**Hand-over after visit: two-gripper press transfer manipulator**

The customer stamps oiled steel sheet on two presses and feeds the second by hand. They want a floor-standing servo manipulator between them: one gripper unloads the first press onto a rest while the other loads the second press from that rest. We build to order, about 60 a year, and every line differs in height.

**Line, as measured**
- Die centres 2,032 mm apart, rest midway.
- 1,200 mm between press frames; below blank level, nothing may go beyond that gap.
- Blank level 920 to 1,180 mm above the floor, set once per site.
- Blanks 320 × 220 to 450 × 350 mm, up to 2 kg on each gripper.
- Die pins need 80 mm of lift. Open rams leave 180 mm above the blank and reach 200 mm behind the die centres.
- While the presses stroke, the empty grippers wait at least 300 mm from either die centre.

**Performance**
- One transfer, from empty wait to empty wait, within 5 s.
- Blanks placed within ±1 mm along the line.
- No blank dropped when mains or air fails. An axis that overruns must stop without damage.
- Operators lean on the control panel: allow 200 N.

**Site**
- Oil mist, 5 to 40 °C, air at 6 bar. Fenced; the concrete floor may be drilled.
- Setting up with the gate open, to ISO 10218-1.
- At most 320 kg, including an empty floor cabinet for the control gear, which our controls department fits. It needs a mounting area of 400 × 850 mm.

**Price**
About 12,000 euros without control gear. The customer has compared us with a small robot, so there is little room above that.

**Our means**
In house: turning, milling, grinding, sawing, sheet and plate cutting, bending, welding, painting. Suppliers nearby: castings, forgings, extrusions, gears, mouldings, heat treatment, anodising, circuit boards. Standard drive, guide and pneumatic parts come from stock dealers.

The designer's answer:

## What the line asks of the motion

With the rest midway, grippers 1,016 mm apart serve all three places if their bar moves 508 mm to either side. I give it ±530 mm. The lift is 100 mm.

A 1,016 mm feed in 1 s with sinusoidal acceleration peaks at 2π × 1.016 = 6.4 m/s². The two half-feeds take 0.71 s each and four lift strokes 0.4 s each. That makes 4.0 s, plus 0.4 s for gripping and releasing.

For a controlled stop I allow 7 m/s². If the cups' tread keeps a friction of 0.5 on oiled sheet, a blank then asks 2 × 9.81 + 2 × 7 / 0.5 = 48 N of its gripper.

## Choosing the layout

| Question | Chosen | Rejected |
|---|---|---|
| Holding the blank | four suction cups, 4 × 24 = 96 N at 0.6 bar | jaws: they need free edges and room beside the die |
| Guiding the bar | telescopic: a shuttle at half the bar's travel | blocks fixed at the beam's middle: overhang 921 mm instead of 667, and a bar of 1,364 mm |
| Driving the bar | crank and lever in a Scott Russell linkage | plain 680 mm swing arm: its tip sinks 254 mm, so the bar's hanger grows from 143 to 397 mm |
| | | motor on the beam: 7.5 kg more to lift, and motor cables that flex |
| Lifting | 50 mm crank in a slot | air cylinder: depends on the air supply; ball screw: needs end stops |

The linkage has a 340 mm crank, a lever of 340 mm each way and an upright slider. The lever's tip stays at one height, so the hanger's groove only takes up the lift. Both motors stay on the column.

## Telescopic bar

Shuttle and bar run on size 15 rails, 820 mm long. A pinion between two racks keeps the shuttle at half travel. At a station the gripper hangs 667 mm beyond the last block. The 40 × 25 mm aluminium bar sags 0.54 mm under a 2 kg blank (19.6 × 667³ / (3 × 69,000 × 52,083)), not counting the rail's help. The cups' bellows give 5 mm.

Slotted fingers on slotted arms let the cups follow each blank. Arms and fingers stand 55 mm above the blank, 155 mm when lifted.

## Two axes, two reducers

Both axes use the same 1 kW, 4.8 N m servo size.

| | Feed | Lift |
|---|---|---|
| Needed | 15 kg × 7 m/s² × 0.68 m = 71 N m, plus about 28 for the linkage's weight; the inertia of rotor and linkage comes on top | 34 kg × (9.8 + 3.9) m/s² × 0.05 m = 23 N m |
| Available, rated / peak | 225 / 400 N m | 77 / 180 N m |
| Reducer | planetary 50:1, 3 arcmin | worm 20:1 |
| Top speed | 240°/s, 2.85 m/s at the bar | 600°/s, 0.52 m/s |

The moving masses are estimates. Three arcmin at a station is 0.00087 × 680 × 0.665 = 0.4 mm of play. A 15 arcmin worm would give 2 mm, the whole tolerance. In the lift, the crank stands at a dead centre at both ends, so play hardly changes the height. The price aim therefore puts the cheaper worm there.

## When something fails

- **Air or 24 V:** each ejector has a normally open supply valve and a non-return valve, so the cups go on sucking without 24 V. Without air they hold only until leakage lets the vacuum down; that time must be measured against the time needed to set the blanks down.
- **Mains:** the amplifiers must brake both axes under control before the holding brakes fall. This needs a buffered 24 V supply.
- **Feed overrun:** the slider rises at either end of the feed, so one shock absorber serves both. It is met at 538 mm of bar travel and bottoms at 556 mm, with every block still on its rail. A torque limiter set to 9 N m releases the motor's rotor.
- **Lift overrun:** the crank only passes its dead centre.

## A stand that can be levelled and anchored

Four M24 screws set cup level between about 890 and 1,210 mm. At full stroke, peak torque pushes with 400 / (0.68 × 0.6265) = 939 N. At the highest blank level the lifted cups are at 1.28 m, so a jam tips the stand with 1,200 N m. A free-standing machine would need 1,200 / (9.81 × 0.16) = 765 kg. The mass limit rules that out, so four M16 floor anchors must hold it, with 1,200 / (0.285 + 0.220) = 2.4 kN on each of the far two. Their rating in the site's concrete is still to be confirmed.

The column is a 380 × 20 mm plate. A 200 N push on the panel bends it 0.7 mm above the stand; 15 mm plate would give 1.7 mm.

## Pieces at sixty a year

The price leaves no room for patterns and dies, and customers will ask for extra holes. The frame is therefore cut plate.

| Pieces | Material | Process and what it asks |
|---|---|---|
| Base plate, back plate, gussets | S235 | laser-cut, welded; back plate faced after stress relief, with a run-out step at its foot |
| Column, backbone | S235 | laser-cut over thickness, stress-relieved, faced both sides; rail seats milled |
| Cranks, carriage, hanger | C45 | milled; follower tracks of carriage and hanger hardened and ground |
| Lever, housing, shuttle, bar, end blocks, saddles | 6061-T6 | milled from stock |
| Lift shaft, crank pin | 42CrMo4 | turned, seats ground |
| Caps | 6061-T6 | turned |
| Racks, pinion | C45 | teeth cut |
| Gripper arms | 6063-T6 | sawn from slotted profile |
| Covers, panel shell, cabinet | DC01 | laser-cut, bent |

Rails, bearings, reducers, cups, ejectors and connectors are bought. Against oil mist, the ball bearings are sealed and guide blocks have wipers.

## Lines, controls and cabinet

Only one air tube and one gripper cable run out to the bar, through two energy chains of 37 mm radius. The motor, encoder, proximity-switch and panel cables run fixed down the column's back to two connectors.

For setting up, the cabinet carries a key switch and a three-position enabling switch with jog buttons. An axis jogs only while one hand holds this switch and the other a button on the panel, pressed anew for each jog. The cabinet's mounting plate is 450 × 950 mm, with the safety circuits' two terminal strips side by side at its top edge.

## Building and servicing it

1. Weld and face the stand; dowel the column on.
2. Fit the slider rail, then both drives. The lift housing's dowel holes are reamed through its own column.
3. Press the linkage together on the bench. On the column it slides onto the reducer's shaft and into the slider's pilot.
4. Align the lift rails with a dial gauge, then add carriage, backbone, bar, end blocks and beam cover, and last the grippers.
5. Lay the lines, close the panel, cable cover and guard, then level and anchor on site.

All ten guide blocks have grease nipples, reached through the beam's cover where it hides them; the slider's two are greased with the guard off.

## Check against the brief

| Target | Verdict |
|---|---|
| Die centres 2,032 mm | met; reach 1,038 mm each side |
| Gap 1,200 mm | met; beam 1,006 mm, hanger within 566 mm of the middle at the stations |
| Blank level 920 to 1,180 mm | met; lowered cups at 1,023 mm with the stand as drawn, set from 1,023 − 135 = 888 to 1,023 + 190 = 1,213 mm |
| Blank sizes | met; cups as set span 290 × 179 mm and can move inward |
| 2 kg each | not shown yet; cup factor 2.0 at 0.6 bar in a controlled stop, but only at a friction of 0.5. Below 2 × 7 / (96 − 19.6) = 0.18 the blank slides, so the cups' grip must be measured on the customer's oiled sheet before release |
| Lift 80 mm | met, 100 mm |
| 180 mm under the ram, 200 mm behind the centres | met; 155 mm used, saddles start 225 mm behind |
| Waiting 300 mm clear | met, 363 mm |
| Transfer in 5 s | 4.4 s calculated; to be tested |
| Placing ±1 mm | ±0.2 mm from the reducer's play; the rest to be tested |
| Power or air loss, overrun | to be tested |
| 200 N on the panel | panel arm at about 40 MPa; the grip of the two M8 screws that hold it, and the box's 4 mm back, to be tested |
| Oil mist, 5 to 40 °C | to be tested |
| Set-up with gate open | the lever passes the guard's top edge at about 5 mm and the crank pin's head passes the column's edges at 3 mm, and the fence and the enabling switch alone would leave these pinch points open to the operator's free hand. The controls therefore let an axis jog only while that hand holds down a button on the panel, 1,385 − 802 = 583 mm above the higher of them. Switches provided; to be tested with the controls |
| 320 kg | estimated 250 to 280 kg; to be weighed |
| Cabinet mounting area | met; between the lower screws' heads and the terminal strips' leads, 1,009 − 155 = 854 mm lie clear over a width of 400 mm. One above the other at the plate's side, the two strips would take 119 × 109 mm out of this area |
| 12,000 euros | not costed; bought parts and our own hours must be added up before we commit to it. It is served by cut plate, the worm reducer and standard bought parts |

Trade-offs I accept:
- If the feed's holding brake falls at full speed, the bar slows at about 9 m/s² and the cup factor drops to 1.7 at 0.6 bar, which also depends on the friction still to be measured.
- A limiter trip shifts the feed's zero, so the axis must be homed again.
- Stand, column and lift housing are reamed together and stay a set.

design.py (build123d, millimetres) builds the pieces and their assembly, and ends with product, the parts list, where each made piece names the folder of its shop programs. Its other words: bodies: what moves as one, the first standing still; joins: how the copies of a body hold; joints: a tree, each at 0 in the pose drawn; loops: pins that close a linkage; couples: gears, screws, belts and cables; cables: drawn only; order: each copy with the way it comes from, and how far; show: about six seconds of the product at work; along: threaded on before the wire is fixed; beside: lies by the product; slings: cloth or cord fast to two bodies; yearly: how many are made in a year; spec: the ratings, loads, sizes and flows of such a product; drives: what moves each axis; tools: tool points with their payload; unit: two parts of one bought reducer or screw; tolerances: datums, sizes and fits that matter, by piece. Part 1 of 5:

FILE: design.py
"""Two-gripper servo press transfer manipulator: a crank lifts the beam, a Scott Russell linkage feeds the bar."""

from dataclasses import dataclass
from math import acos, asin, copysign, cos, degrees, pi, radians, sin, sqrt, tan

from build123d import *


# Stand
FEET_X, FEET_Y = 160, 195
BASE_W, BASE_D, BASE_T, BASE_TOP, CORNER = 380, 450, 25, 205, 30
ROD_M, ROD_L, ROD_NUT_H, FOOT_D, FOOT_H = 24, 420, 21.5, 44, 22
STAND_TOP, BACK_T = 590, 20
RUN_OUT_H, RUN_OUT_DEEP = 25, 1  # at the back plate's foot, for the cutter that faces it on the welded stand
GUSSET_X, GUSSET_T, GUSSET_CUT = 103, 15, 60
ANCHOR_D, ANCHORS = 18, ((125, -120), (60, 170))  # two pairs of holes for the site's M16 floor anchors, which draw the feet onto the floor

# Column and its covers
COLUMN_T, COLUMN_TOP = 20, 1350
COLUMN_FRONT, COLUMN_REAR = -COLUMN_T / 2, COLUMN_T / 2
STAND_REAR = COLUMN_REAR + BACK_T
EYE_D, ROW_X, ROW_TOP, ROW_PITCH, ROW_COUNT = 22, 171, 915, 25, 10
SLOT_X, SLOT_Z, SLOT_W, SLOT_L = -130, 1040, 16, 80
SEAT, DATUM_PLAY = 1, 0.1  # depth of the rails' seats, and the room in them for a rail that is pushed to one flank
GUARD_W, GUARD_D, GUARD_H, GUARD_T, GUARD_SCREW_X = 334, 157, 468, 2, 180
TAB_AT, TAB_W = 23, 22
GUARD_Z, EDGE_HOLE_DZ, EDGE_HOLE_LOW = BASE_TOP + GUARD_H / 2, 157, 220
SHEET = 1.5  # thickness and inner bend radius of the light covers
DUCT_W, DUCT_D, DUCT_H, DUCT_FLANGE, DUCT_Z = 170, 50, 280, 20, 760  # cable cover

# Lift
LIFT_Z, LIFT_THROW, LIFT_RATIO = 1220, 50, 20
LIFT_RAIL_X, LIFT_RAIL_L, LIFT_RAIL_Z, LIFT_BLOCKS_Z = 90, 260, 1192, (1204, 1283)
HOUSING_W, HOUSING_T, HOUSING_LOW = 176, 54, 1135
WORM_W, WORM_T, WORM_UP, WORM_DOWN, WORM_CENTRES, WORM_HUB, WORM_FLANGE = 144, 103, 72, 102, 63, 112, 160
WORM_Y = COLUMN_REAR + HOUSING_T + WORM_T / 2
SPIGOT_D = 80  # both reducers
WORM_CIRCLE, SPIGOT_ROOM = 95, 5
LIFT_BEARING_Y = COLUMN_REAR + 1  # the bearing floats, and the reducer places the shaft
LIFT_SHAFT_D, LIFT_COLLAR_D, LIFT_CRANK_Y, LIFT_CRANK_T, LIFT_HUB_R, LIFT_PIN_R = 25, 32, -13, 24, 28, 15
LIFT_EAR, LIFT_CLAMP_AT, SLIT_W = 32, 21, 2  # both cranks have a slit hub
KEY_W, KEY_H, KEY_SUNK, KEYWAY_OVER = 8, 7, 4, 3.3  # DIN 6885
CARRIAGE_W, CARRIAGE_T, CARRIAGE_LOW, CARRIAGE_TOP = 230, 20, 1178, 1318  # lowered, it clears the lever's tip by 3
NOTCH_W, NOTCH_TOP = 120, 1203  # in the carriage
ROLLER_D, ROLLER_W, ROLLER_PLAY = 30, 14, 0.04  # cam follower CF12
STUD_D, STUD_L, STUD_PLAIN, STUD_SEAT, STUD_NUT_H = 12, 25, 12, 14, 10.8  # its stud lies in a reamed hole, with a nut behind

# Feed linkage
FEED_Z, LINK, STROKE, FEED_RATIO = 1055, 340, 530, 50
PIVOT_Z, SLIDER_Z = FEED_Z - LINK, FEED_Z - 2 * LINK
SWING = degrees(asin(STROKE / (2 * LINK)))
SLIDER_RISE = 2 * LINK * (1 - cos(radians(SWING)))
CRANK_Y, CRANK_T, CRANK_W, CRANK_EAR, FEED_SHAFT_D = -18, 32, 62, 38, 32
LEVER_Y, LEVER_T, LEVER_W, LEVER_BOSS_R, LEVER_TIP_R = -53, 34, 62, 40, 20
LEVER_FOOT_W, LEVER_FOOT_R, FOOT_CAP_T, FOOT_CAP_CIRCLE = 54, 33, 6, 54
POCKET_W, POCKET_DEEP, POCKET_FROM, POCKET_TO = 36, 20, 52, 274
CAP_D, CAP_T, CAP_CIRCLE = 86, 14, 66
SLIDER_RAIL_L, SLIDER_RAIL_Z, SLIDER_BLOCKS = 460, 450, (-27, -107)  # both blocks lie under the pin, as the crank passes over the rail's top
SLIDER_W, SLIDER_T, SLIDER_TOP, SLIDER_LOW = 70, 12, 18, -133
PLANETARY_D, PLANETARY_L, BELL_L = 115, 100, 90  # the bell between reducer and motor holds a torque limiter
PRESS, BEARING_FIT = 0.03, 0.01  # interference of hubs and of bearing rings (k5)

# Overrun of the feed
# The slider rises at either end of the feed, so one shock absorber serves both. The range ends at 530, the limit switch trips at 533,
# the absorber is met at 538 and bottoms at 556, with every block still on its rail. That is only 2.6 degrees of the crank, so the torque limiter lets go of the motor's rotor:
# the reducer then carries 520 N m at most, of which the crank's clamp takes 360 and its key 160, and the absorber takes 58 J at about 3 kN.
LIMITER_TORQUE = 9  # N m at the motor, just over the drive's peak
ABSORBER_X, ABSORBER_AT, ABSORBER_Z, ABSORBER_STROKE = -70, 21, 536, 25  # its axis stands off the column; z is its button's face
ABSORBER_M, ABSORBER_PITCH, ABSORBER_L, ABSORBER_BUTTON = 25, 1.5, 110, 7
BRACKET_W, BRACKET_D, BRACKET_H, BRACKET_Z, BRACKET_SCREW_X = 64, 40, 30, 615, 22
STRIKER_W, STRIKER_H, STRIKER_T = 40, 30, 20

# Beam
BEAM_L, BEAM_REAR, BEAM_FRONT, BEAM_LOW, BEAM_TOP = 1006, -59, -136, 1207, 1303
BACKBONE_T, COVER_T = 10, 2
BACKBONE_FRONT, BACKBONE_TOP = BEAM_REAR - BACKBONE_T, BEAM_TOP - COVER_T
END_L, END_LEG, END_NOTCH_TOP = 86, 18, 1252
LEFT_END_LOW = 1218  # the energy chain passes under the left end block
END_X = (BEAM_L - END_L) / 2
COVER_SCREW_DX, COVER_SCREW_Z, GREASE_X = 20, (1231, 1276), 247

# Telescopic guide inside the beam
GUIDE_L, GUIDE_Z, GUIDE_BLOCK_X, BAR_RAIL_Y = 820, 1282, 95, -102
SHUTTLE_L, SHUTTLE_WALL = 236, 12
RIB_W, RIB_D = 1, 14  # between the pinion's two bearings
MODULE, TEETH, RACK_TEETH, RACK_W, RACK_H, PINION_W, BACKLASH = 1.5, 18, 127, 12, 15, 11, 0.12
PINION_R = MODULE * TEETH / 2

# Two energy chains carry the grippers' air tube and cable through lift and feed
CHAIN_W, CHAIN_H, CHAIN_R, CHAIN_END_L, CHAIN_SCREW_X = 21, 12, 37, 28, 8  # inside 16 x 10, links of 13
CHAIN_LANES = ((-5, 5), (5, 6))  # place across the chain and diameter of cable and air tube
FEED_CHAIN_X, FEED_CHAIN_Y, FEED_CHAIN_LOW, FEED_CHAIN_BEND = -284, -122, 1207, 15  # 53 links; its bend travels with the shuttle
FEED_CHAIN_TOP = FEED_CHAIN_LOW + 2 * CHAIN_R
LIFT_CHAIN_X, LIFT_CHAIN_FIXED, LIFT_CHAIN_MOVING, LIFT_CHAIN_BEND = -215, 1184, 1226, 1158  # 14 links; it hangs beside the column, behind the lever's path
SHELF_L, SHELF_W, SHELF_T = 596, 20, 2
LINE_Z = 1263  # where the air tube and the gripper cable enter the beam

# Feed bar and grippers
BAR_L, BAR_W, BAR_H, BAR_Y, BAR_LOW = 1070, 40, 25, -91, 1185
BAR_TOP, BAR_REAR, BAR_FRONT = BAR_LOW + BAR_H, BAR_Y + BAR_W / 2, BAR_Y - BAR_W / 2
PINION_Z = BAR_TOP + RACK_H - MODULE + PINION_R
HANGER_W, HANGER_L, HANGER_T, HANGER_HEAD_W, HANGER_HEAD_H, HANGER_GROOVE = 62, 143, 22, 116, 16, 16
GRIPPER_X, GRIPPER_Y = 508, -360  # the middle of each gripper's four cups
HEAD_IN, HEAD_OUT, HEAD_LIP, HEAD_H, HEAD_LIP_H, HEAD_PORT_X, HEAD_PORT_Z = -18, 47, 8, 37, 10, 38, 22
SADDLE_W, SADDLE_D, SADDLE_WEB, SADDLE_LEG, CLAMP_T = 66, 64, 20, 18, 8
ARM_W, ARM_H, ARM_REAR, ARM_FRONT, ARM_GROOVE_X, ARM_LIP = 40, 20, -66, -372, 10, 1.8
ARM_TOP = BAR_LOW - SADDLE_WEB
FINGER_REACH, FINGER_W, FINGER_T, FINGER_SLOT_W, FINGER_SLOTS = 120, 25, 10, 5.6, ((0, 38), (58, 94))
FINGERS = [(-ARM_GROOVE_X, -306, 180), (ARM_GROOVE_X, -280, 0), (ARM_GROOVE_X, -341, -45), (-ARM_GROOVE_X, -358, 216)]  # screw's x and y, angle
STEM_AF, STEM_L, STEM_PORT, CUP_D, CUP_H = 12, 24, 14.5, 30, 18
MANIFOLD_Y = -300

# Operator box
PANEL_W, PANEL_H, PANEL_D, PANEL_FRONT, PANEL_Z, PANEL_BACK_T, PANEL_RETURN = 450, 150, 78, -266, 1417, 4, 18
WINDOW_X, WINDOW_Z, HOOD_W, HOOD_H, HOOD_D, HOOD_T = -130, -2, 120, 100, 25, 2
BUTTON_X, BUTTON_PITCH, BUTTON_ROWS, BUTTON_HOLE = -31, 42, ((27, 5), (-32, 6)), 16.2
STOP_DEEP = 51  # stop button on the left end
TUBE_D, TUBE_WALL, LUG_W, LUG_T, LUG_LOW, LUG_TOP = 32, 3, 55, 15, 1293, 1447
BOARD_W, BOARD_H, BOARD_T, BOARD_X, STANDOFF_H = 140, 64, 1.6, 120, 8

# Cabinet
CABINET_W, CABINET_D, CABINET_H, CABINET_Y, CABINET_RETURN = 506, 264, 1100, 556, 22
LEG_H, LEG_FOOT, LEG_ROOT = 85, 47, 82
SOLE_W, SOLE_TIP, SOLE_T, SOLE_HOLE_AT = 45, 6, 3, 18  # a plate inside each leg takes an M10 floor anchor
INLET_W, INLET_D, INLET_Y, INLET_Z = 100, 9.5, 154, 185
DOOR_GAP, DOOR_D, DOOR_LOW = 9, 14.5, 87
DOOR_H, DOOR_Z, DOOR_FACE = CABINET_H - DOOR_LOW, (CABINET_H + DOOR_LOW) / 2, CABINET_Y + CABINET_D + DOOR_GAP + DOOR_D
HINGE_D, HINGE_PIN_L, HINGE_LIFT, HINGE_Z, LOCK_X = 12, 30, 0.5, (250, 940), 205  # the pins' heads keep the door from being lifted off
HINGE_X, HINGE_Y = -(CABINET_W + HINGE_D) / 2, CABINET_Y + CABINET_D + 3
MOUNT_W, MOUNT_H, MOUNT_T, BUSH_H = 450, 950, 3, 20
FOAM_W, FOAM_T, FOAM_SQUEEZE = 12, 8, 2.5
DOOR_INSIDE = DOOR_FACE - SHEET
DOOR_OPEN, STRAP_X, STRAP_Y, STRAP_Z, STRAP_W, STRAP_T = 105, 60, 801, 1050, 20, 1.5  # the strap keeps the open door from tipping the cabinet
BOND_X, BOND_Y, BOND_Z = -190, 770, 400  # earth studs of door and body
DOOR_STOP_Z, STOP_CLIP_Z, STRIP_X, STRIP_Z = 900, 790, (-110, 15), 1050  # second stop button, its lead's clips and the safety circuits' terminal strips
MODE_Y, MODE_Z, ENABLE_Y, ENABLE_Z, CORD_Y, CORD_Z = 760, 1030, 710, 800, 640, 910  # on the left wall: mode switch, enabling switch and its cord's gland

# Standard parts
PITCH = {3: 0.5, 4: 0.7, 5: 0.8, 6: 1, 8: 1.25, 10: 1.5, 12: 1.75, 24: 3}
CLEARANCE = {3: 3.4, 4: 4.5, 5: 5.5, 6: 6.6, 8: 9, 10: 11, 12: 13.5}
HEAD = {3: 5.5, 4: 7, 5: 8.5, 6: 10, 8: 13, 10: 16, 12: 18}
SOCKET = {3: 2.5, 4: 3, 5: 4, 6: 5, 8: 6, 10: 8, 12: 10}
G18_D, G18_PITCH = 9.73, 0.907  # pipe thread G1/8
LEAD_IN = 0.5
EDGE_BREAK = 0.3  # on the cut edges that a hand meets
B6205, B6004, B688 = (25, 52, 15), (20, 42, 12), (8, 16, 5)  # bore, outside, width
MOTOR_W, MOTOR_L, MOTOR_FLANGE, MOTOR_CIRCLE, MOTOR_SPIGOT, MOTOR_SHAFT, MOTOR_PLUGS = 130, 120, 12, 145, 110, 22, ((25, 50), (-25, 90))


@dataclass(frozen=True)
class Guide:
    """A size of profile rail with its block."""
    rail_w: float
    rail_h: float
    screw: int
    hole: float
    head: float
    sink: float
    height: float
    gap: float
    block_w: float
    block_l: float
    steel_l: float
    along: float
    across: float
    thread: float
    nipple: int
    nipple_h: float


RAIL15 = Guide(15, 15, 4, 4.5, 7.5, 5.3, 28, 4.3, 34, 61.4, 39.4, 26, 26, 5, 4, 20)
RAIL20 = Guide(20, 17.5, 5, 6, 9.5, 8.5, 30, 4.6, 44, 77.5, 50.5, 36, 32, 6, 6, 24)
RAIL_PITCH = 60
BLOCK20_Y = COLUMN_FRONT + SEAT - RAIL20.height
SHUTTLE_Y, SHUTTLE_Z = BAR_RAIL_Y + RAIL15.block_w / 2, BAR_TOP + RAIL15.height
UPRIGHT_AT = SHUTTLE_Y - (BACKBONE_FRONT + SEAT - RAIL15.height)
AXLE_SPACER = 2

UP, DOWN, RIGHT, LEFT, REAR, FRONT = (0, 0, 1), (0, 0, -1), (1, 0, 0), (-1, 0, 0), (0, 1, 0), (0, -1, 0)
ON, UNDER = (Align.CENTER, Align.CENTER, Align.MIN), (Align.CENTER, Align.CENTER, Align.MAX)
SIDES = (-1, 1)


# ---------------------------------------------------------------- Places, patterns and holes

def at(point, up=UP, along=None):
    return Location(Plane(origin=point, x_dir=along, z_dir=up))


def facing(y, x=0, z=0):
    """The place of an upright piece whose z points to the front, and whose y points up."""
    return at((x, y, z), FRONT, RIGHT)


def backing(y, x=0, z=0):
    """The same with z to the rear."""
    return at((x, y, z), REAR, LEFT)


def four(dx, dy, x=0, y=0):
    return [(x + i * dx, y + j * dy) for i in SIDES for j in SIDES]


def pair(dx, y):
    return [(-dx, y), (dx, y)]


def bolt_circle(d, x=0, y=0):
    return four(d / sqrt(8), d / sqrt(8), x, y)


def rail_holes(length):
    count = int((length - 20) // RAIL_PITCH) + 1
    return [(k - (count - 1) / 2) * RAIL_PITCH for k in range(count)]


def level(points, z):
    return [(x, y, z) for x, y in points]


def turned(profile):
    """A solid of revolution about z, from the corners (r, z) of its half section."""
    with BuildPart() as solid:
        with BuildSketch(Plane.XZ):
            Polygon(*profile, align=None)
        revolve(axis=Axis.Z)
    return solid.part


@dataclass(frozen=True)
class Holes:
    """A row of a piece's hole table. Kinds: plain, tapped, sunk (counterbored), coned (countersunk), fitted (with a lead-in), mouth (a lead-in alone)."""
    kind: str
    d: float
    points: list
    deep: float
    into: tuple = DOWN
    blind: bool = False
    seat: float = 0
    fine: float = 0
    fit: str = "H7"
    broken: bool = False  # the mouth of a hole that stays open

    @property
    def pitch(self):
        return self.fine or PITCH[self.d]

    @property
    def drill(self):
        if self.kind == "tapped":
            return round(self.d - self.pitch + 0.001, 1)
        return CLEARANCE[self.d] if self.kind in ("sunk", "coned") else self.d

    @property
    def mouth(self):
        return HEAD[self.d] + 1 if self.kind == "sunk" else 2.24 * self.d

    @property
    def drilled(self):
        return self.deep + 3 * self.pitch if self.kind == "tapped" and self.blind else self.deep

    def profile(self):
        r = self.drill / 2
        if self.kind == "tapped":
            wall = [(self.d / 2, 0), (self.d / 2, -self.deep), (r, -self.deep)] if self.blind else [(self.d / 2, 0)]
            r = r if self.blind else self.d / 2
        elif self.kind == "sunk":
            wall = [(self.mouth / 2, 0), (self.mouth / 2, -self.seat), (r, -self.seat)]
        elif self.kind == "coned":
            wall = [(self.mouth / 2, 0), (r, r - self.mouth / 2)]
        elif self.kind in ("fitted", "mouth"):
            wall = [(r + LEAD_IN, 0), (r, -LEAD_IN)]
        else:
            wall = [(r, 0)]
        if self.broken:
            wall[:1] = [(self.d / 2 + EDGE_BREAK, 0), (self.d / 2, -EDGE_BREAK)]
        return list(dict.fromkeys([(0, 0), *wall, (r, -self.drilled), (0, -self.drilled)]))

    def places(self, place=Location(), sunk=None):
        """Where the screws or pins of these holes seat, with z out of the hole."""
        way = Vector(self.into)
        return [place * at(Vector(p) + way * (self.seat if sunk is None else sunk), -way) for p in self.points]


def far_mouth(row):
    """The lead-in at the other end of fitted through holes."""
    way = Vector(row.into)
    return Holes("mouth", row.d, [tuple(Vector(p) + way * row.deep) for p in row.points], LEAD_IN, tuple(-way))


def drill(table):
    for holes in table.values():
        cutter = turned(holes.profile())
        with Locations(*holes.places(sunk=0)):
            add(cutter, mode=Mode.SUBTRACT)


def threads(*rows):
    """The tapped holes of a bought unit."""
    return [{"male": False, "d": h.d, "pitch": h.pitch, "from": list(p), "to": list(Vector(p) + Vector(h.into) * h.deep)} for h in rows for p in h.points]


def thread(d, pitch, start, end, male=True):
    return [{"male": male, "d": d, "pitch": pitch, "from": [0, 0, start], "to": [0, 0, end]}]


def folded(middle, t, plane=Plane.XZ):
    """The section of bent sheet along the corners of its middle line; the inner radius is one thickness."""
    with BuildSketch(plane) as section:
        with BuildLine():
            FilletPolyline(*middle, radius=1.5 * t)
        trace(line_width=t)
    return section.sketch


def mirrored(half):
    return [(-x, z) for x, z in reversed(half)] + half


def rims(part):
    """The edges of a plate's two faces."""
    return [edge for k in (0, -1) for edge in part.faces().sort_by(Axis.Z)[k].edges()]


def cut_edges(part):
    """The outline of bent sheet on both its sides."""
    narrow = part.faces().filter_by(GeomType.PLANE).filter_by(lambda face: 2 * face.area / face.outer_wire().length < 2 * SHEET)
    edges = [edge for face in narrow for edge in face.edges()]
    return [edge for edge in edges if edges.count(edge) == 1]


SEAM = 0.2  # gap between the walls of a folded pan, closed by the corner weld


def pan(w, h, depth, back=0):
    """A pan of light sheet, open toward +z; its two long walls may turn in again by back."""
    t = SHEET
    with BuildPart() as shell:
        for plane, span, run, turn in ((Plane.XZ, w, h, 0), (Plane.YZ, h, w, back)):
            x = (span - t) / 2
            top = [(x, depth - t / 2), (span / 2 - turn, depth - t / 2)] if turn else [(x, depth)]
            extrude(folded(mirrored([(x, t / 2), *top]), t, plane), amount=run / 2 - 2 * t, both=True)
            with BuildSketch(plane):
                with Locations(*pair(x, 2 * t)):
                    Rectangle(t, depth - (4 if turn else 2) * t, align=(Align.CENTER, Align.MIN))
            extrude(amount=run / 2 - t - SEAM, both=True)
    return shell.part


# ---------------------------------------------------------------- Stand

LEGS, ANCHOR_PLACES = four(FEET_X, FEET_Y), [p for x, y in ANCHORS for p in pair(x, y)]
BASE_HOLES = {
    "guard tabs": Holes("tapped", 5, level(pair(GUARD_SCREW_X, COLUMN_FRONT - GUARD_D + TAB_AT), BASE_T), 10, blind=True),
    "floor anchors": Holes("plain", ANCHOR_D, level(ANCHOR_PLACES, BASE_T), BASE_T, broken=True),
    "floor anchors from below": Holes("plain", ANCHOR_D, level(ANCHOR_PLACES, 0), EDGE_BREAK, UP, broken=True),
}


def base_blank():
    with BuildSketch() as blank:
        RectangleRounded(BASE_W, BASE_D, CORNER)
        with Locations(*LEGS):
            Circle(ROD_M / 2 + 1, mode=Mode.SUBTRACT)
    return blank.sketch


def make_base_plate():
    with BuildPart() as plate:
        extrude(base_blank(), amount=BASE_T)
        chamfer(rims(plate), EDGE_BREAK)
        drill(BASE_HOLES)
    return plate.part


COLUMN_BOLTS = [p for z in (250, 400, 550) for p in pair(135, z)]
COLUMN_DOWELS = pair(135, 475)
# Two switches see the feed crank: both while the bar is parked within 33 of the middle, and beyond that only the one on the bar's side
CRANK_SWITCHES, LIMIT_SWITCH, LIFT_SWITCHES = pair(28, 993), (-29, 651), [(-125, 1225), (-125, 1225 - 2 * LIFT_THROW)]
SWITCHES = [*CRANK_SWITCHES, LIMIT_SWITCH, *LIFT_SWITCHES]
CONNECTORS, CONNECTOR_Z, CONNECTOR_L, WELL_AT = {"signal": (-30, 96), "power": (52, 56)}, 470, 110, 7  # middle and width of each box
REGULATOR, REGULATOR_EARS = (10, 330), 38
EARTH, EARTH_TAG_T, EARTH_TAG_L, EARTH_WASHER_T = (72, 335), 0.8, 20, 0.7


def connector_screws(w, x=0, z=0):
    return four(w / 2 - WELL_AT, CONNECTOR_L / 2 - WELL_AT, x, z)


BACK_HOLES = {
    "column bolts": Holes("tapped", 12, level(COLUMN_BOLTS, 0), BACK_T, UP, broken=True),
    "dowels": Holes("fitted", 10, level(COLUMN_DOWELS, BACK_T), BACK_T),
    "connectors": Holes("tapped", 5, level([p for x, w in CONNECTORS.values() for p in connector_screws(w, x, CONNECTOR_Z)], 0), 10, UP, blind=True),
    "earth": Holes("tapped", 6, [(*EARTH, 0)], 13, UP, blind=True),
    "regulator": Holes("tapped", 5, [(REGULATOR[0] + s * REGULATOR_EARS, REGULATOR[1], 0) for s in SIDES], 10, UP, blind=True),
}


FIXTURE_SCREWS, FIXTURE_HEAD_D, FIXTURE_SUNK = four(165, 120, 0, 410), 13, 5


def fixture_holes(points, t, spare=0):
    """For the sunk screws that hold a plate down while its spare is faced off."""
    top = level(points, t + spare)
    return {"shanks": Holes("plain", CLEARANCE[6], top, t + 2 * spare), "heads": Holes("plain", FIXTURE_HEAD_D, top, spare + FIXTURE_SUNK, blind=True)}


def fixture_shanks(t):
    """The back plate's stay open at its rear, and are drilled from there."""
    return Holes("plain", CLEARANCE[6], level(FIXTURE_SCREWS, 0), t, UP, broken=True)


def back_blank():
    with BuildSketch() as blank:
        with Locations((0, BASE_TOP)):
            Rectangle(BASE_W, STAND_TOP - BASE_TOP, align=(Align.CENTER, Align.MIN))
    return blank.sketch


def make_back_plate():
    with BuildPart() as plate:
        extrude(back_blank(), amount=BACK_T)
        chamfer(plate.edges(), EDGE_BREAK)
        with Locations((0, BASE_TOP, BACK_T)):
            Box(BASE_W, RUN_OUT_H, RUN_OUT_DEEP, align=(Align.CENTER, Align.MIN, Align.MAX), mode=Mode.SUBTRACT)
        drill(BACK_HOLES | fixture_holes(FIXTURE_SCREWS, BACK_T) | {"shanks": fixture_shanks(BACK_T)})
    return plate.part


def gusset_blank():
    w, h = BASE_D / 2 - STAND_REAR, STAND_TOP - BASE_TOP
    with BuildSketch() as blank:
        Polygon((0, 0), (w, 0), (w, h - GUSSET_CUT), (w - GUSSET_CUT, h), (0, h), align=None)
    return blank.sketch


def make_gusset():
    with BuildPart() as gusset:
        extrude(gusset_blank(), amount=GUSSET_T)
        chamfer(rims(gusset), EDGE_BREAK)
    return gusset.part


FOOT_EDGE = 2


def make_foot():
    """It is set on its levelling screw with thread lock."""
    with BuildPart() as foot:
        Cylinder(FOOT_D / 2, FOOT_H, align=ON)
        chamfer(foot.edges().filter_by(GeomType.CIRCLE), FOOT_EDGE)
        Cylinder(ROD_M / 2, FOOT_H, align=ON, mode=Mode.SUBTRACT)
    return foot.part


# ---------------------------------------------------------------- Column, guard and cable cover

COLUMN_RAILS = [(-LIFT_RAIL_X, LIFT_RAIL_Z, LIFT_RAIL_L), (LIFT_RAIL_X, LIFT_RAIL_Z, LIFT_RAIL_L), (0, SLIDER_RAIL_Z, SLIDER_RAIL_L)]
EYES = pair(BASE_W / 2 - CORNER + 2, COLUMN_TOP - CORNER)
GUARD_SCREWS = four(GUARD_SCREW_X, 180, 0, GUARD_Z)
DUCT_SCREWS = four((DUCT_W + DUCT_FLANGE) / 2 + 2, 110)
GRIP_Z, GRIP_W, GRIP_SEAT, GRIP_SCREW_X = (DUCT_Z + DUCT_H / 2 - 8, DUCT_Z - DUCT_H / 2 - 10), 16, 12, (10, 75)  # cord grips
LANES = {  # x, y and diameter of each line under the cable cover
    "lift power": (63, 46, 10), "feed power": (42, 46, 10), "limiter": (31, 38, 3.5), "feed right": (22, 38, 3.5), "lift encoder": (-2, 46, 7), "feed encoder": (-17, 46, 7), "feed limit": (-29, 38, 3.5),
    "feed left": (-36, 38, 3.5), "panel": (-44, 47, 8), "lift top": (-49, 38, 3.5), "lift bottom": (-58, 38, 3.5), "grippers": (-66, 47, 5), "air": (-76, 42, 6),
}
TWIN_LANES, TWIN_DROP, TWIN_H, TWIN_SCREW = ((7, 5), (15, 6)), 4, 9, -8  # twin saddle: place and diameter of cable and air tube
COLUMN_CLAMP_X, COLUMN_CLAMP_Z = -145, (1100, 1180)
CHAIN_PLATE_T, CHAIN_PLATE_H, CHAIN_PLATE_X, CHAIN_PLATE_SCREW_X = 5, 36, (-230, -168), -179
CHAIN_PLATE_SCREWS = [(CHAIN_PLATE_SCREW_X, LIFT_CHAIN_FIXED + s * CHAIN_PLATE_H / 4) for s in SIDES]
HOUSING_SCREWS, HOUSING_DOWELS = four(45, 68, 0, LIFT_Z), pair(60, LIFT_Z)
LUG_SCREWS = [(0, 1306), (0, 1334)]
PLANETARY_CIRCLE, FEED_ROUGH_D = 100, SPIGOT_D - 4
COLUMN_HOLES = {
    "stand bolts": Holes("plain", CLEARANCE[12], level(COLUMN_BOLTS, COLUMN_T), COLUMN_T),
    "stand dowels": Holes("fitted", 10, level(COLUMN_DOWELS, COLUMN_T), COLUMN_T),
    "accessory rows": Holes("tapped", 8, level([p for k in range(ROW_COUNT) for p in pair(ROW_X, ROW_TOP - k * ROW_PITCH)], COLUMN_T), COLUMN_T),
    "guard screws": Holes("tapped", 5, level(GUARD_SCREWS, COLUMN_T), 10, blind=True),
    "rail screws": Holes("tapped", 5, [(x, z + s, COLUMN_T - SEAT) for x, z, length in COLUMN_RAILS for s in rail_holes(length)], 12.5, blind=True),
    "feed reducer seat": Holes("fitted", SPIGOT_D, [(0, FEED_Z, COLUMN_T)], COLUMN_T),
    "feed reducer screws": Holes("sunk", 10, level(bolt_circle(PLANETARY_CIRCLE, 0, FEED_Z), COLUMN_T), COLUMN_T, seat=10.5),
    "housing screws": Holes("sunk", 10, level(HOUSING_SCREWS, COLUMN_T), COLUMN_T, seat=10.5),
    "housing dowels": Holes("fitted", 8, level(HOUSING_DOWELS, COLUMN_T), COLUMN_T),
    "ways to the lift reducer screws": Holes("plain", 14, level(bolt_circle(WORM_CIRCLE, 0, LIFT_Z), COLUMN_T), COLUMN_T),
    "switches": Holes("tapped", 8, level(SWITCHES, COLUMN_T), COLUMN_T, fine=1),
    "lug screws": Holes("tapped", 8, level(LUG_SCREWS, 0), 11.5, UP, blind=True),
    "cable cover screws": Holes("tapped", 5, [(x, DUCT_Z + z, 0) for x, z in DUCT_SCREWS], 10, UP, blind=True),
    "cord grip screws": Holes("tapped", 5, [(x, z, 0) for z in GRIP_Z for x in GRIP_SCREW_X], 10, UP, blind=True),
    "absorber bracket screws": Holes("tapped", 8, level([(ABSORBER_X + s * BRACKET_SCREW_X, BRACKET_Z) for s in SIDES], COLUMN_T), COLUMN_T),
    "chain plate screws": Holes("tapped", 5, level(CHAIN_PLATE_SCREWS, 0), 12.5, UP, blind=True),
    "line clamp screws": Holes("tapped", 4, [(COLUMN_CLAMP_X - TWIN_SCREW, z, 0) for z in COLUMN_CLAMP_Z], 8.5, UP, blind=True),
}
EDGE_HOLES = {f"M{m} in the {name} edge": Holes("tapped", m, [(s * BASE_W / 2, z, COLUMN_T / 2) for z in heights], 2 * m, (-s, 0, 0), blind=True, broken=True)
              for s, name in zip(SIDES, ("left", "right")) for m, heights in ((6, (GUARD_Z - EDGE_HOLE_DZ, GUARD_Z + EDGE_HOLE_DZ)), (10, (EDGE_HOLE_LOW,)))}
COLUMN_HOLES |= EDGE_HOLES


def column_blank():
    with BuildSketch() as blank:
        with Locations((0, BASE_TOP)):
            Rectangle(BASE_W, COLUMN_TOP - BASE_TOP, align=(Align.CENTER, Align.MIN))
        fillet(blank.vertices().group_by(Axis.Y)[-1], CORNER)
        with Locations(*EYES):
            Circle(EYE_D / 2, mode=Mode.SUBTRACT)
        with Locations((0, FEED_Z)):
            Circle(FEED_ROUGH_D / 2, mode=Mode.SUBTRACT)
        with Locations((0, LIFT_Z)):
            Circle(B6205[1] / 2 - 3, mode=Mode.SUBTRACT)  # way for the lift shaft
    return blank.sketch


def column_slot():
    with BuildSketch() as slot:
        with Locations((SLOT_X, SLOT_Z)):
            SlotOverall(SLOT_L, SLOT_W, rotation=90)
    return slot.sketch


def rail_seat(guide, x, y, length, angle, top):
    """The floor of a rail's seat; the rail is pushed against one flank while its screws are tightened."""
    with BuildSketch(Plane.XY.offset(top - SEAT)) as seat:
        with Locations((x, y)):
            RectangleRounded(length + 14, guide.rail_w + DATUM_PLAY, 6.5, rotation=angle)
    return seat.sketch


def column_seats():
    """Each lift rail lies against its seat's left flank; the two flanks are cut in one set-up, parallel within 0.02."""
    return [rail_seat(RAIL20, x, z, length, 90, COLUMN_T) for x, z, length in COLUMN_RAILS]


def make_column():
    with BuildPart() as column:
        extrude(column_blank(), amount=COLUMN_T)
        extrude(column_slot(), amount=COLUMN_T, mode=Mode.SUBTRACT)
        chamfer(rims(column), EDGE_BREAK)
        for seat in column_seats():
            extrude(seat, amount=SEAT, mode=Mode.SUBTRACT)
        drill(COLUMN_HOLES)
        chamfer(column.edges().filter_by(GeomType.CIRCLE).filter_by(lambda edge: abs(abs(edge.arc_center.X) - ROW_X) < 0.01), EDGE_BREAK)
    return column.part


GUARD_SIDE, TAB_END, TAB_RELIEF = (GUARD_W - GUARD_T) / 2, BASE_W / 2 - 2, 2
GUARD_MIDDLE = [(GUARD_SIDE, GUARD_T / 2), (GUARD_SIDE, GUARD_D - GUARD_T / 2), (BASE_W / 2, GUARD_D - GUARD_T / 2)]
TAB_MIDDLE = [(GUARD_SIDE, 3 * GUARD_T), (GUARD_SIDE, GUARD_T / 2), (TAB_END, GUARD_T / 2)]
GUARD_HOLES = {
    "flanges": Holes("plain", 6, [(x, z - BASE_TOP, GUARD_D - GUARD_T) for x, z in GUARD_SCREWS], GUARD_T, UP),
    "tabs": Holes("plain", 6, [(s * GUARD_SCREW_X, GUARD_T, TAB_AT) for s in SIDES], GUARD_T, FRONT),
}


def make_guard():
    with BuildPart() as guard:
        extrude(folded(mirrored(GUARD_MIDDLE), GUARD_T), amount=GUARD_H, dir=REAR)
        with Locations((0, 0, TAB_AT)):
            Box(BASE_W, 6 * GUARD_T, TAB_W + 2 * TAB_RELIEF, mode=Mode.SUBTRACT)
        for s in SIDES:
            extrude(folded([(s * x, y) for x, y in TAB_MIDDLE], GUARD_T, Plane.XY.offset(TAB_AT)), amount=TAB_W / 2, both=True)
        chamfer(cut_edges(guard), EDGE_BREAK)
        drill(GUARD_HOLES)
    return guard.part


DUCT_MIDDLE = [((DUCT_W - SHEET) / 2, SHEET / 2), ((DUCT_W - SHEET) / 2, DUCT_D - SHEET / 2), (DUCT_W / 2 + DUCT_FLANGE, DUCT_D - SHEET / 2)]
DUCT_HOLES = {"flanges": Holes("plain", 6, level(DUCT_SCREWS, DUCT_D - SHEET), SHEET, UP)}


def make_cable_cover():
    with BuildPart() as cover:
        extrude(folded(mirrored(DUCT_MIDDLE), SHEET), amount=DUCT_H / 2, both=True)
        chamfer(cut_edges(cover), EDGE_BREAK)
        drill(DUCT_HOLES)
    return cover.part


CHAIN_PLATE_HOLES = {
    "column screws": Holes("plain", CLEARANCE[5], level(CHAIN_PLATE_SCREWS, 0), CHAIN_PLATE_T, UP),
    "chain screws": Holes("tapped", 3, [(LIFT_CHAIN_X, LIFT_CHAIN_FIXED + s * CHAIN_SCREW_X, 0) for s in SIDES], CHAIN_PLATE_T, UP),
}


def chain_plate_blank():
    left, right = CHAIN_PLATE_X
    with BuildSketch() as blank:
        with Locations(((left + right) / 2, LIFT_CHAIN_FIXED)):
            RectangleRounded(right - left, CHAIN_PLATE_H, 4)
    return blank.sketch


def make_chain_plate():
    with BuildPart() as plate:
        extrude(chain_plate_blank(), amount=CHAIN_PLATE_T)
        drill(CHAIN_PLATE_HOLES)
    return plate.part


# ---------------------------------------------------------------- Lift drive

LUG_ROOM = LUG_T + 2.5  # the lug is painted plate as rolled, up to 1.4 thicker
HOUSING_HOLES = {
    "reducer screws": Holes("sunk", 8, level(bolt_circle(WORM_CIRCLE, 0, LIFT_Z), HOUSING_T), HOUSING_T, seat=18),
    "column screws": Holes("tapped", 10, level(HOUSING_SCREWS, HOUSING_T), 22, blind=True),
    "reducer seat": Holes("fitted", SPIGOT_D, [(0, LIFT_Z, 0)], SPIGOT_ROOM, UP, blind=True),
    "bearing seat": Holes("fitted", B6205[1] - BEARING_FIT, [(0, LIFT_Z, SPIGOT_ROOM)], HOUSING_T - SPIGOT_ROOM, UP),
    "dowels": Holes("fitted", 8, level(HOUSING_DOWELS, HOUSING_T), HOUSING_T),
    "ways to the lug screws": Holes("plain", 14, level(LUG_SCREWS, 0), HOUSING_T - LUG_ROOM, UP),
}
HOUSING_HOLES["front of bearing seat"] = far_mouth(HOUSING_HOLES["bearing seat"])


def housing_blank():
    with BuildSketch() as blank:
        with Locations((0, HOUSING_LOW)):
            RectangleRounded(HOUSING_W, COLUMN_TOP - HOUSING_LOW, 1, align=(Align.CENTER, Align.MIN))
    return blank.sketch


def lug_recess():
    with BuildSketch(Plane.XY.offset(HOUSING_T - LUG_ROOM)) as floor:
        with Locations((0, LUG_LOW - 3)):
            RectangleRounded(LUG_W + 1, COLUMN_TOP - LUG_LOW + 13, 6.5, align=(Align.CENTER, Align.MIN))
    return floor.sketch


def make_lift_housing():
    with BuildPart() as housing:
        extrude(housing_blank(), amount=HOUSING_T)
        extrude(lug_recess(), amount=LUG_ROOM, mode=Mode.SUBTRACT)
        drill(HOUSING_HOLES)
    return housing.part


# The lift shaft's z runs to the rear from the collar's rear face
LIFT_COLLAR_Z = LIFT_CRANK_Y - LIFT_BEARING_Y
LIFT_NOSE_Z = LIFT_COLLAR_Z - LIFT_CRANK_T
WORM_HUB_Z = WORM_Y - WORM_HUB / 2 - LIFT_BEARING_Y
LIFT_TAIL_Z = WORM_HUB_Z + WORM_HUB - 1
LIFT_KEYS = {"crank": (LIFT_COLLAR_Z - LIFT_CRANK_T / 2 - 0.5, 20), "wheel": (WORM_Y - LIFT_BEARING_Y, 50)}  # middle, length
NOSE_R, SEAT_R, SLIP_R = [(LIFT_SHAFT_D + fit) / 2 for fit in (-0.02, BEARING_FIT, -0.04)]
LIFT_SHAFT_NOSE = [(NOSE_R - LEAD_IN, LIFT_NOSE_Z), (NOSE_R, LIFT_NOSE_Z + LEAD_IN), (NOSE_R, LIFT_COLLAR_Z), (LIFT_COLLAR_D / 2, LIFT_COLLAR_Z)]
LIFT_SHAFT_TAIL = [(SLIP_R - LEAD_IN, LIFT_TAIL_Z), (SLIP_R, LIFT_TAIL_Z - LEAD_IN), (SLIP_R, B6205[2] + 2), (SEAT_R, B6205[2]), (SEAT_R, 0), (LIFT_COLLAR_D / 2, 0)]
LIFT_SHAFT_HOLES = {"end screw": Holes("tapped", 10, [(0, 0, LIFT_TAIL_Z)], 21.5, blind=True)}


def keyseat(middle, length):
    with BuildSketch(Plane((0, KEY_SUNK - LIFT_SHAFT_D / 2, middle), UP, FRONT)) as floor:
        SlotOverall(length, KEY_W)
    return floor.sketch


def make_lift_shaft():
    with BuildPart() as shaft:
        add(turned([(0, LIFT_NOSE_Z), *LIFT_SHAFT_NOSE, *reversed(LIFT_SHAFT_TAIL), (0, LIFT_TAIL_Z)]))
        for key in LIFT_KEYS.values():
            extrude(keyseat(*key), amount=KEY_H, mode=Mode.SUBTRACT)
        drill(LIFT_SHAFT_HOLES)
    return shaft.part


SPACER_D, SPACER_BORE, LIFT_SPACER_L = 32, 25.2, WORM_HUB_Z - B6205[2]


def sleeve(outer, bore, length):
    with BuildPart() as ring:
        Cylinder(outer / 2, length, align=ON)
        Cylinder(bore / 2, length, align=ON, mode=Mode.SUBTRACT)
    return ring.part


def make_lift_spacer():
    return sleeve(SPACER_D, SPACER_BORE, LIFT_SPACER_L)


WASHER_D, WASHER_T = 38, 5


def make_end_washer():
    return sleeve(WASHER_D, CLEARANCE[10], WASHER_T)


LIFT_KEYWAY, LIFT_STEP = LIFT_SHAFT_D / 2 + KEYWAY_OVER, 34
LIFT_CRANK_HOLES = {
    "bore": Holes("fitted", LIFT_SHAFT_D, [(0, 0, LIFT_CRANK_T)], LIFT_CRANK_T),
    "follower": Holes("fitted", STUD_D, [(0, -LIFT_THROW, LIFT_CRANK_T)], STUD_SEAT),
    "clamp screw": Holes("sunk", 8, [(-LIFT_HUB_R, LIFT_CLAMP_AT, LIFT_CRANK_T / 2)], LIFT_HUB_R, RIGHT, seat=9),
    "clamp thread": Holes("tapped", 8, [(0, LIFT_CLAMP_AT, LIFT_CRANK_T / 2)], LIFT_HUB_R, RIGHT),
}
LIFT_CRANK_HOLES["rear of the bore"] = far_mouth(LIFT_CRANK_HOLES["bore"])


def lift_crank_blank():
    lean = asin((LIFT_HUB_R - LIFT_PIN_R) / LIFT_THROW)
    flank = [(LIFT_PIN_R * cos(lean), -LIFT_THROW - LIFT_PIN_R * sin(lean)), (LIFT_HUB_R * cos(lean), -LIFT_HUB_R * sin(lean))]
    with BuildSketch() as blank:
        Rectangle(2 * LIFT_HUB_R, LIFT_EAR, align=(Align.CENTER, Align.MIN))
        fillet(blank.vertices().group_by(Axis.Y)[-1], 3)
        Circle(LIFT_HUB_R)
        with Locations((0, -LIFT_THROW)):
            Circle(LIFT_PIN_R)
        Polygon(*mirrored(flank), align=None)
    return blank.sketch


def make_lift_crank():
    """It slides onto shaft and key by hand, and its slit hub is then drawn tight."""
    with BuildPart() as crank:
        extrude(lift_crank_blank(), amount=LIFT_CRANK_T)
        Box(KEY_W, LIFT_KEYWAY, LIFT_CRANK_T, align=(Align.CENTER, Align.MAX, Align.MIN), mode=Mode.SUBTRACT)
        Box(SLIT_W, LIFT_EAR, LIFT_CRANK_T, align=(Align.CENTER, Align.MIN, Align.MIN), mode=Mode.SUBTRACT)
        with Locations((0, -LIFT_STEP, 0)):
            Box(2 * LIFT_HUB_R, LIFT_THROW, LIFT_CRANK_T - STUD_SEAT, align=(Align.CENTER, Align.MAX, Align.MIN), mode=Mode.SUBTRACT)  # room for the follower's nut
        drill(LIFT_CRANK_HOLES)
    return crank.part


YOKE_Z, YOKE_END, TRACK_W = LIFT_Z + LIFT_THROW, LIFT_THROW + 1, ROLLER_D + ROLLER_PLAY  # the crank may pass both dead centres
BACKBONE_SCREWS, BACKBONE_DOWELS = [(x, PINION_Z) for x in (-90, -30, 30, 90)], pair(58, 1228)  # a key reaches the screws between the racks
CARRIAGE_HOLES = {
    "block screws": Holes("sunk", 5, level([p for s in SIDES for z in LIFT_BLOCKS_Z for p in four(RAIL20.across / 2, RAIL20.along / 2, s * LIFT_RAIL_X, z)], CARRIAGE_T), CARRIAGE_T, seat=9.5),
    "backbone screws": Holes("tapped", 8, level(BACKBONE_SCREWS, CARRIAGE_T), CARRIAGE_T),
    "dowels": Holes("fitted", 8, level(BACKBONE_DOWELS, CARRIAGE_T), CARRIAGE_T),
}


def yoke(width):
    with BuildSketch() as slot:
        SlotCenterPoint((0, YOKE_Z), (YOKE_END, YOKE_Z), width)
    return slot.sketch


def carriage_blank():
    with BuildSketch() as blank:
        with Locations((0, CARRIAGE_LOW)):
            Rectangle(CARRIAGE_W, CARRIAGE_TOP - CARRIAGE_LOW, align=(Align.CENTER, Align.MIN))
            Rectangle(NOTCH_W, 2 * (NOTCH_TOP - CARRIAGE_LOW), mode=Mode.SUBTRACT)  # clears the feed crank when the beam is down
        with Locations(LIFT_SWITCHES[0]):
            Rectangle(24, 20)  # dog for the lift switches
        fillet(blank.vertices(), 4)
        add(yoke(TRACK_W - 4), mode=Mode.SUBTRACT)
    return blank.sketch


def make_carriage():
    with BuildPart() as carriage:
        extrude(carriage_blank(), amount=CARRIAGE_T)
        extrude(yoke(TRACK_W), amount=CARRIAGE_T, mode=Mode.SUBTRACT)
        drill(CARRIAGE_HOLES)
    return carriage.part


# ---------------------------------------------------------------- Feed linkage

FEED_KEY_W, FEED_KEYWAY, CLAMP_AT = 10, FEED_SHAFT_D / 2 + KEYWAY_OVER, 26
PIN_BORE = 26  # the pin's bearing seat passes it untouched
CRANK_HOLES = {
    "bore": Holes("fitted", FEED_SHAFT_D, [(0, 0, CRANK_T)], CRANK_T),
    "pin": Holes("fitted", PIN_BORE, [(0, -LINK, CRANK_T)], CRANK_T),
    "clamp screw": Holes("sunk", 12, [(-CRANK_W / 2, CLAMP_AT, CRANK_T / 2)], CRANK_W / 2, RIGHT, seat=13),
    "clamp thread": Holes("tapped", 12, [(0, CLAMP_AT, CRANK_T / 2)], CRANK_W / 2, RIGHT),
}
CRANK_HOLES |= {f"rear of {name}": far_mouth(CRANK_HOLES[name]) for name in ("bore", "pin")}


def crank_blank():
    with BuildSketch() as blank:
        with Locations((0, -LINK)):
            Rectangle(CRANK_W, LINK + CRANK_EAR, align=(Align.CENTER, Align.MIN))
            Circle(CRANK_W / 2)
        fillet(blank.vertices().group_by(Axis.Y)[-1], 10)
    return blank.sketch


def link_pocket(side, top):
    with BuildSketch(Plane.XY.offset(top - POCKET_DEEP)) as floor:
        with Locations((0, side * (POCKET_FROM + POCKET_TO) / 2)):
            RectangleRounded(POCKET_W, POCKET_TO - POCKET_FROM, 12)
    return floor.sketch


def make_feed_crank():
    with BuildPart() as crank:
        extrude(crank_blank(), amount=CRANK_T)
        extrude(link_pocket(-1, CRANK_T), amount=POCKET_DEEP, mode=Mode.SUBTRACT)
        Box(FEED_KEY_W, FEED_KEYWAY, CRANK_T, align=(Align.CENTER, Align.MAX, Align.MIN), mode=Mode.SUBTRACT)
        Box(SLIT_W, CRANK_EAR, CRANK_T, align=(Align.CENTER, Align.MIN, Align.MIN), mode=Mode.SUBTRACT)
        drill(CRANK_HOLES)
    return crank.part


CAP_SCREWS = [(CAP_CIRCLE / 2 * cos(k * pi / 2), CAP_CIRCLE / 2 * sin(k * pi / 2)) for k in range(4)]
LEVER_SHOULDER, FOOT_SHOULDER = 3, LEVER_T / 2 - B6004[2]
# The lever's bearings have C3 clearance, and their seats are bored undersize to H6, so that the aluminium still grips when warm;
# a cap clamps each pair of outer rings against the shoulder, and its flange stays clear of the lever
PIVOT_SEAT_D, FOOT_SEAT_D, CAP_GAP, CAP_PLAY = B6205[1] - 0.04, B6004[1] - 0.035, 0.5, 0.15

LEVER_HOLES = {
    "pivot seat": Holes("fitted", PIVOT_SEAT_D, [(0, 0, LEVER_T)], LEVER_T - LEVER_SHOULDER, blind=True, fit="H6"),
    "pivot way": Holes("plain", B6205[1] - 6, [(0, 0, LEVER_SHOULDER)], LEVER_SHOULDER),
    "foot seat": Holes("fitted", FOOT_SEAT_D, [(0, -LINK, LEVER_T)], LEVER_T - FOOT_SHOULDER, blind=True, fit="H6"),
    "foot way": Holes("plain", B6004[1] - 6, [(0, -LINK, FOOT_SHOULDER)], FOOT_SHOULDER),
    "follower": Holes("fitted", STUD_D, [(0, LINK, LEVER_T)], STUD_SEAT),
    "room for the nut": Holes("plain", 26, [(0, LINK, 0)], LEVER_T - STUD_SEAT, UP, blind=True),
    "cap screws": Holes("tapped", 5, level(CAP_SCREWS, LEVER_T), 12.5, blind=True),
    "foot cap screws": Holes("tapped", 4, level(bolt_circle(FOOT_CAP_CIRCLE, 0, -LINK), LEVER_T), 11.5, blind=True),
}


def lever_blank():
    with BuildSketch() as blank:
        Polygon(*mirrored([(LEVER_FOOT_W / 2, -LINK), (LEVER_W / 2, 0), (LEVER_TIP_R, LINK)]), align=None)
        for y, r in ((-LINK, LEVER_FOOT_R), (0, LEVER_BOSS_R), (LINK, LEVER_TIP_R)):
            with Locations((0, y)):
                Circle(r)
        fillet(blank.vertices().filter_by(lambda v: 1 < abs(v.Y) < LINK - 1), 20)
    return blank.sketch


def make_lever():
    with BuildPart() as lever:
        extrude(lever_blank(), amount=LEVER_T)
        for side in SIDES:
            extrude(link_pocket(side, LEVER_T), amount=POCKET_DEEP, mode=Mode.SUBTRACT)
        chamfer(rims(lever), EDGE_BREAK)
        drill(LEVER_HOLES)
    return lever.part


def bearing_seat(d, mouth, shoulder):
    """A ground seat from its mouth, which has a lead-in, to its shoulder."""
    r = (d + BEARING_FIT) / 2
    return [(r - 0.3, mouth), (r, mouth - 1), (r, shoulder)]


PIN_HEAD_D, PIN_HEAD_T, PIN_PITCH, RELIEF_W = 34, 5, 1.5, 3
PIVOT_AT = CRANK_Y - LEVER_Y + LEVER_SHOULDER
PIVOT_END = PIVOT_AT + 2 * B6205[2]
PIN_R, PIN_ROOT, PIN_TIP, PIN_RUN_OUT = B6205[0] / 2, B6205[0] / 2 - 0.8 * PIN_PITCH, PIVOT_END + 9, PIVOT_END - 0.5
PIN_THREAD = [(PIN_ROOT, PIN_TIP), (PIN_R, PIN_TIP - PIN_R + PIN_ROOT), (PIN_R, PIN_RUN_OUT)]
PIN_RELIEF = [(PIN_ROOT, PIN_RUN_OUT), (PIN_ROOT, PIN_RUN_OUT - RELIEF_W)]
PIN_SEATS = [*bearing_seat(B6205[0], PIN_RUN_OUT - RELIEF_W, CRANK_T), ((PIN_BORE + PRESS) / 2, CRANK_T - 2), ((PIN_BORE + PRESS) / 2, 0)]
PIN_SPACER_L = PIVOT_AT - CRANK_T


def make_crank_pin():
    return turned([(0, PIN_TIP), *PIN_THREAD, *PIN_RELIEF, *PIN_SEATS, (PIN_HEAD_D / 2, 0), (PIN_HEAD_D / 2, -PIN_HEAD_T), (0, -PIN_HEAD_T)])


def make_pin_spacer():
    return sleeve(SPACER_D, SPACER_BORE, PIN_SPACER_L)


FOOT_AT = BLOCK20_Y - LEVER_Y + FOOT_SHOULDER
FOOT_END = FOOT_AT + 2 * B6004[2]
COLLAR_D, PILOT_D, PILOT_DEEP, PIN_WASHER_T = 26, 18, 3, 3
SLIDER_PIN_SEAT = bearing_seat(B6004[0], FOOT_END - 0.5, FOOT_AT)
PILOT_R, PILOT_END = (PILOT_D - 0.03) / 2, SLIDER_T - PILOT_DEEP + 0.5
SLIDER_PIN_PILOT = [(PILOT_R - LEAD_IN, PILOT_END), (PILOT_R, PILOT_END + LEAD_IN), (PILOT_R, SLIDER_T), (COLLAR_D / 2, SLIDER_T)]


def make_slider_pin():
    """A sleeve, pressed into the lever's bearings on the bench; one screw draws it into the slider's pilot."""
    bore = CLEARANCE[8] / 2
    return turned([(bore, SLIDER_PIN_SEAT[0][1]), *SLIDER_PIN_SEAT, (COLLAR_D / 2, FOOT_AT), *reversed(SLIDER_PIN_PILOT), (bore, PILOT_END)])


def make_pin_washer():
    return sleeve(COLLAR_D, CLEARANCE[8], PIN_WASHER_T)


STRIKER_Y, STRIKER_SCREWS = SLIDER_LOW + STRIKER_H / 2, pair(STRIKER_W / 4, 0)
SLIDER_HOLES = {
    "block screws": Holes("sunk", 5, level([p for y in SLIDER_BLOCKS for p in four(RAIL20.across / 2, RAIL20.along / 2, 0, y)], SLIDER_T), SLIDER_T, seat=5.5),
    "pilot": Holes("fitted", PILOT_D, [(0, 0, SLIDER_T)], PILOT_DEEP, blind=True),
    "pin screw": Holes("tapped", 8, [(0, 0, SLIDER_T - PILOT_DEEP)], SLIDER_T - PILOT_DEEP),
    "striker screws": Holes("plain", CLEARANCE[8], [(ABSORBER_X + x, STRIKER_Y, SLIDER_T) for x, _ in STRIKER_SCREWS], SLIDER_T),
}
STRIKER_HOLES = {"screws": Holes("tapped", 8, level(STRIKER_SCREWS, 0), STRIKER_T)}


def slider_blank():
    side, wing, top = SLIDER_W / 2, ABSORBER_X - STRIKER_W / 2, SLIDER_LOW + STRIKER_H
    with BuildSketch() as blank:
        Polygon((side, SLIDER_TOP), (-side, SLIDER_TOP), (-side, top), (wing, top), (wing, SLIDER_LOW), (side, SLIDER_LOW), align=None)
        fillet(blank.vertices().filter_by(lambda v: abs(v.X + side) < 0.01 and v.Y < 0), 10)
        fillet(blank.vertices().filter_by(lambda v: abs(v.X - side) < 0.01 or v.X < wing + 0.01 or v.Y > 0), 2)
    return blank.sketch


def make_slider_plate():
    """Its top edge trips the limit switch, and its wing carries the striker."""
    with BuildPart() as plate:
        extrude(slider_blank(), amount=SLIDER_T)
        drill(SLIDER_HOLES)
    return plate.part


def make_striker():
    with BuildPart() as striker:
        Box(STRIKER_W, STRIKER_H, STRIKER_T, align=UNDER)
        drill(STRIKER_HOLES)
    return striker.part


BRACKET_HOLES = {
    "screws": Holes("sunk", 8, level(pair(BRACKET_SCREW_X, 0), BRACKET_D), BRACKET_D, seat=8.5),
    "absorber": Holes("tapped", ABSORBER_M, [(0, BRACKET_H / 2, ABSORBER_AT)], BRACKET_H, FRONT, fine=ABSORBER_PITCH),
}


def make_absorber_bracket():
    with BuildPart() as bracket:
        Box(BRACKET_W, BRACKET_H, BRACKET_D, align=ON)
        drill(BRACKET_HOLES)
    return bracket.part


CAP_EDGE, CAP_ROOM_D, CAP_ROOM = 1.5, 45, 10
CAP_SPIGOT, CAP_SPIGOT_R = LEVER_T + CAP_GAP - LEVER_SHOULDER - 2 * B6205[2], (B6205[1] - CAP_PLAY) / 2
CAP_HOLES = {"screws": Holes("coned", 5, level(CAP_SCREWS, CAP_T), CAP_T)}


def make_joint_cap():
    with BuildPart() as cap:
        Cylinder(CAP_D / 2, CAP_T, align=ON)
        chamfer(cap.edges().sort_by(Axis.Z)[-1], CAP_EDGE)
        Cylinder(CAP_SPIGOT_R, CAP_SPIGOT, align=UNDER)
        with Locations((0, 0, CAP_ROOM)):
            Cylinder(CAP_ROOM_D / 2, CAP_ROOM + CAP_SPIGOT, align=UNDER, mode=Mode.SUBTRACT)  # room for the lock nut
        drill(CAP_HOLES)
    return cap.part


FOOT_SPIGOT, FOOT_SPIGOT_R, FOOT_CAP_BORE = LEVER_T + CAP_GAP - FOOT_SHOULDER - 2 * B6004[2], (B6004[1] - CAP_PLAY) / 2, 36
FOOT_CAP_OUTSIDE = [(FOOT_SPIGOT_R - LEAD_IN, -FOOT_SPIGOT), (FOOT_SPIGOT_R, LEAD_IN - FOOT_SPIGOT), (FOOT_SPIGOT_R, 0), (LEVER_FOOT_R, 0), (LEVER_FOOT_R, FOOT_CAP_T)]
FOOT_CAP_HOLES = {"screws": Holes("plain", CLEARANCE[4], level(bolt_circle(FOOT_CAP_CIRCLE), FOOT_CAP_T), FOOT_CAP_T)}


def make_foot_cap():
    """A ring, through which the slider pin's screw is reached."""
    with BuildPart() as cap:
        add(turned([(FOOT_CAP_BORE / 2, -FOOT_SPIGOT), *FOOT_CAP_OUTSIDE, (FOOT_CAP_BORE / 2, FOOT_CAP_T)]))
        drill(FOOT_CAP_HOLES)
    return cap.part


# The bell's z points to the front from the motor's flange
BELL_FLANGE, BELL_BORE, BELL_CIRCLE, BELL_RECESS = 25, 72, 92, 6
LIMITER_D, LIMITER_RING_D, LIMITER_RING_Z, LIMITER_CLAMP_X, LIMITER_CLAMP_Z = 55, 65, 14, 17, (36, 74)
LIMITER_RING_W, LIMITER_TRAVEL = 6, 1.2  # the ring moves toward the motor when the limiter lets go
# The switch looks at the ring's front edge, halfway along its travel; it is screwed in until it is on with the limiter engaged and off with it tripped, and locked
LIMITER_SWITCH_Z = LIMITER_RING_Z + (LIMITER_RING_W - LIMITER_TRAVEL) / 2
BELL_HOLES = {
    "reducer screws": Holes("sunk", 8, level(bolt_circle(BELL_CIRCLE), BELL_RECESS), BELL_L - BELL_RECESS, UP, seat=9),
    "motor screws": Holes("tapped", 8, level(bolt_circle(MOTOR_CIRCLE), 0), BELL_FLANGE, UP),
    "switch": Holes("tapped", 8, [(0, -MOTOR_W / 2, LIMITER_SWITCH_Z)], (MOTOR_W - BELL_BORE) / 2 + 1, REAR, fine=1),
    "way to the limiter's clamp screw": Holes("plain", 10, [(LIMITER_CLAMP_X, -PLANETARY_D / 2, LIMITER_CLAMP_Z[0])], PLANETARY_D / 2 - LIMITER_CLAMP_X, REAR),
}
BELL_SEAT = [(BELL_BORE / 2 + LEAD_IN, BELL_L), (BELL_BORE / 2, BELL_L - LEAD_IN), (BELL_BORE / 2, BELL_RECESS)]
BELL_MOUTH = [(MOTOR_SPIGOT / 2 + LEAD_IN, 0), (MOTOR_SPIGOT / 2, LEAD_IN), (MOTOR_SPIGOT / 2, BELL_RECESS)]


def bell_flange():
    with BuildSketch() as flange:
        RectangleRounded(MOTOR_W, MOTOR_W, 5)
    return flange.sketch


def make_motor_bell():
    """It is piloted on the feed reducer, pilots the motor, and houses the torque limiter."""
    with BuildPart() as bell:
        extrude(bell_flange(), amount=BELL_FLANGE)
        Cylinder(PLANETARY_D / 2, BELL_L, align=ON)
        add(turned([(0, 0), *BELL_MOUTH, *reversed(BELL_SEAT), (0, BELL_L)]), mode=Mode.SUBTRACT)
        drill(BELL_HOLES)
    return bell.part


# ---------------------------------------------------------------- Beam

END_SCREWS = pair(25, 1286)
FIXED_RACK_X, FIXED_RACK_TOP = (-260, -140, 140, 260), PINION_Z + PINION_R - MODULE + RACK_H
LINE_WAY_X, LINE_WAY_L, LINE_WAY_W = -436, 40, 20
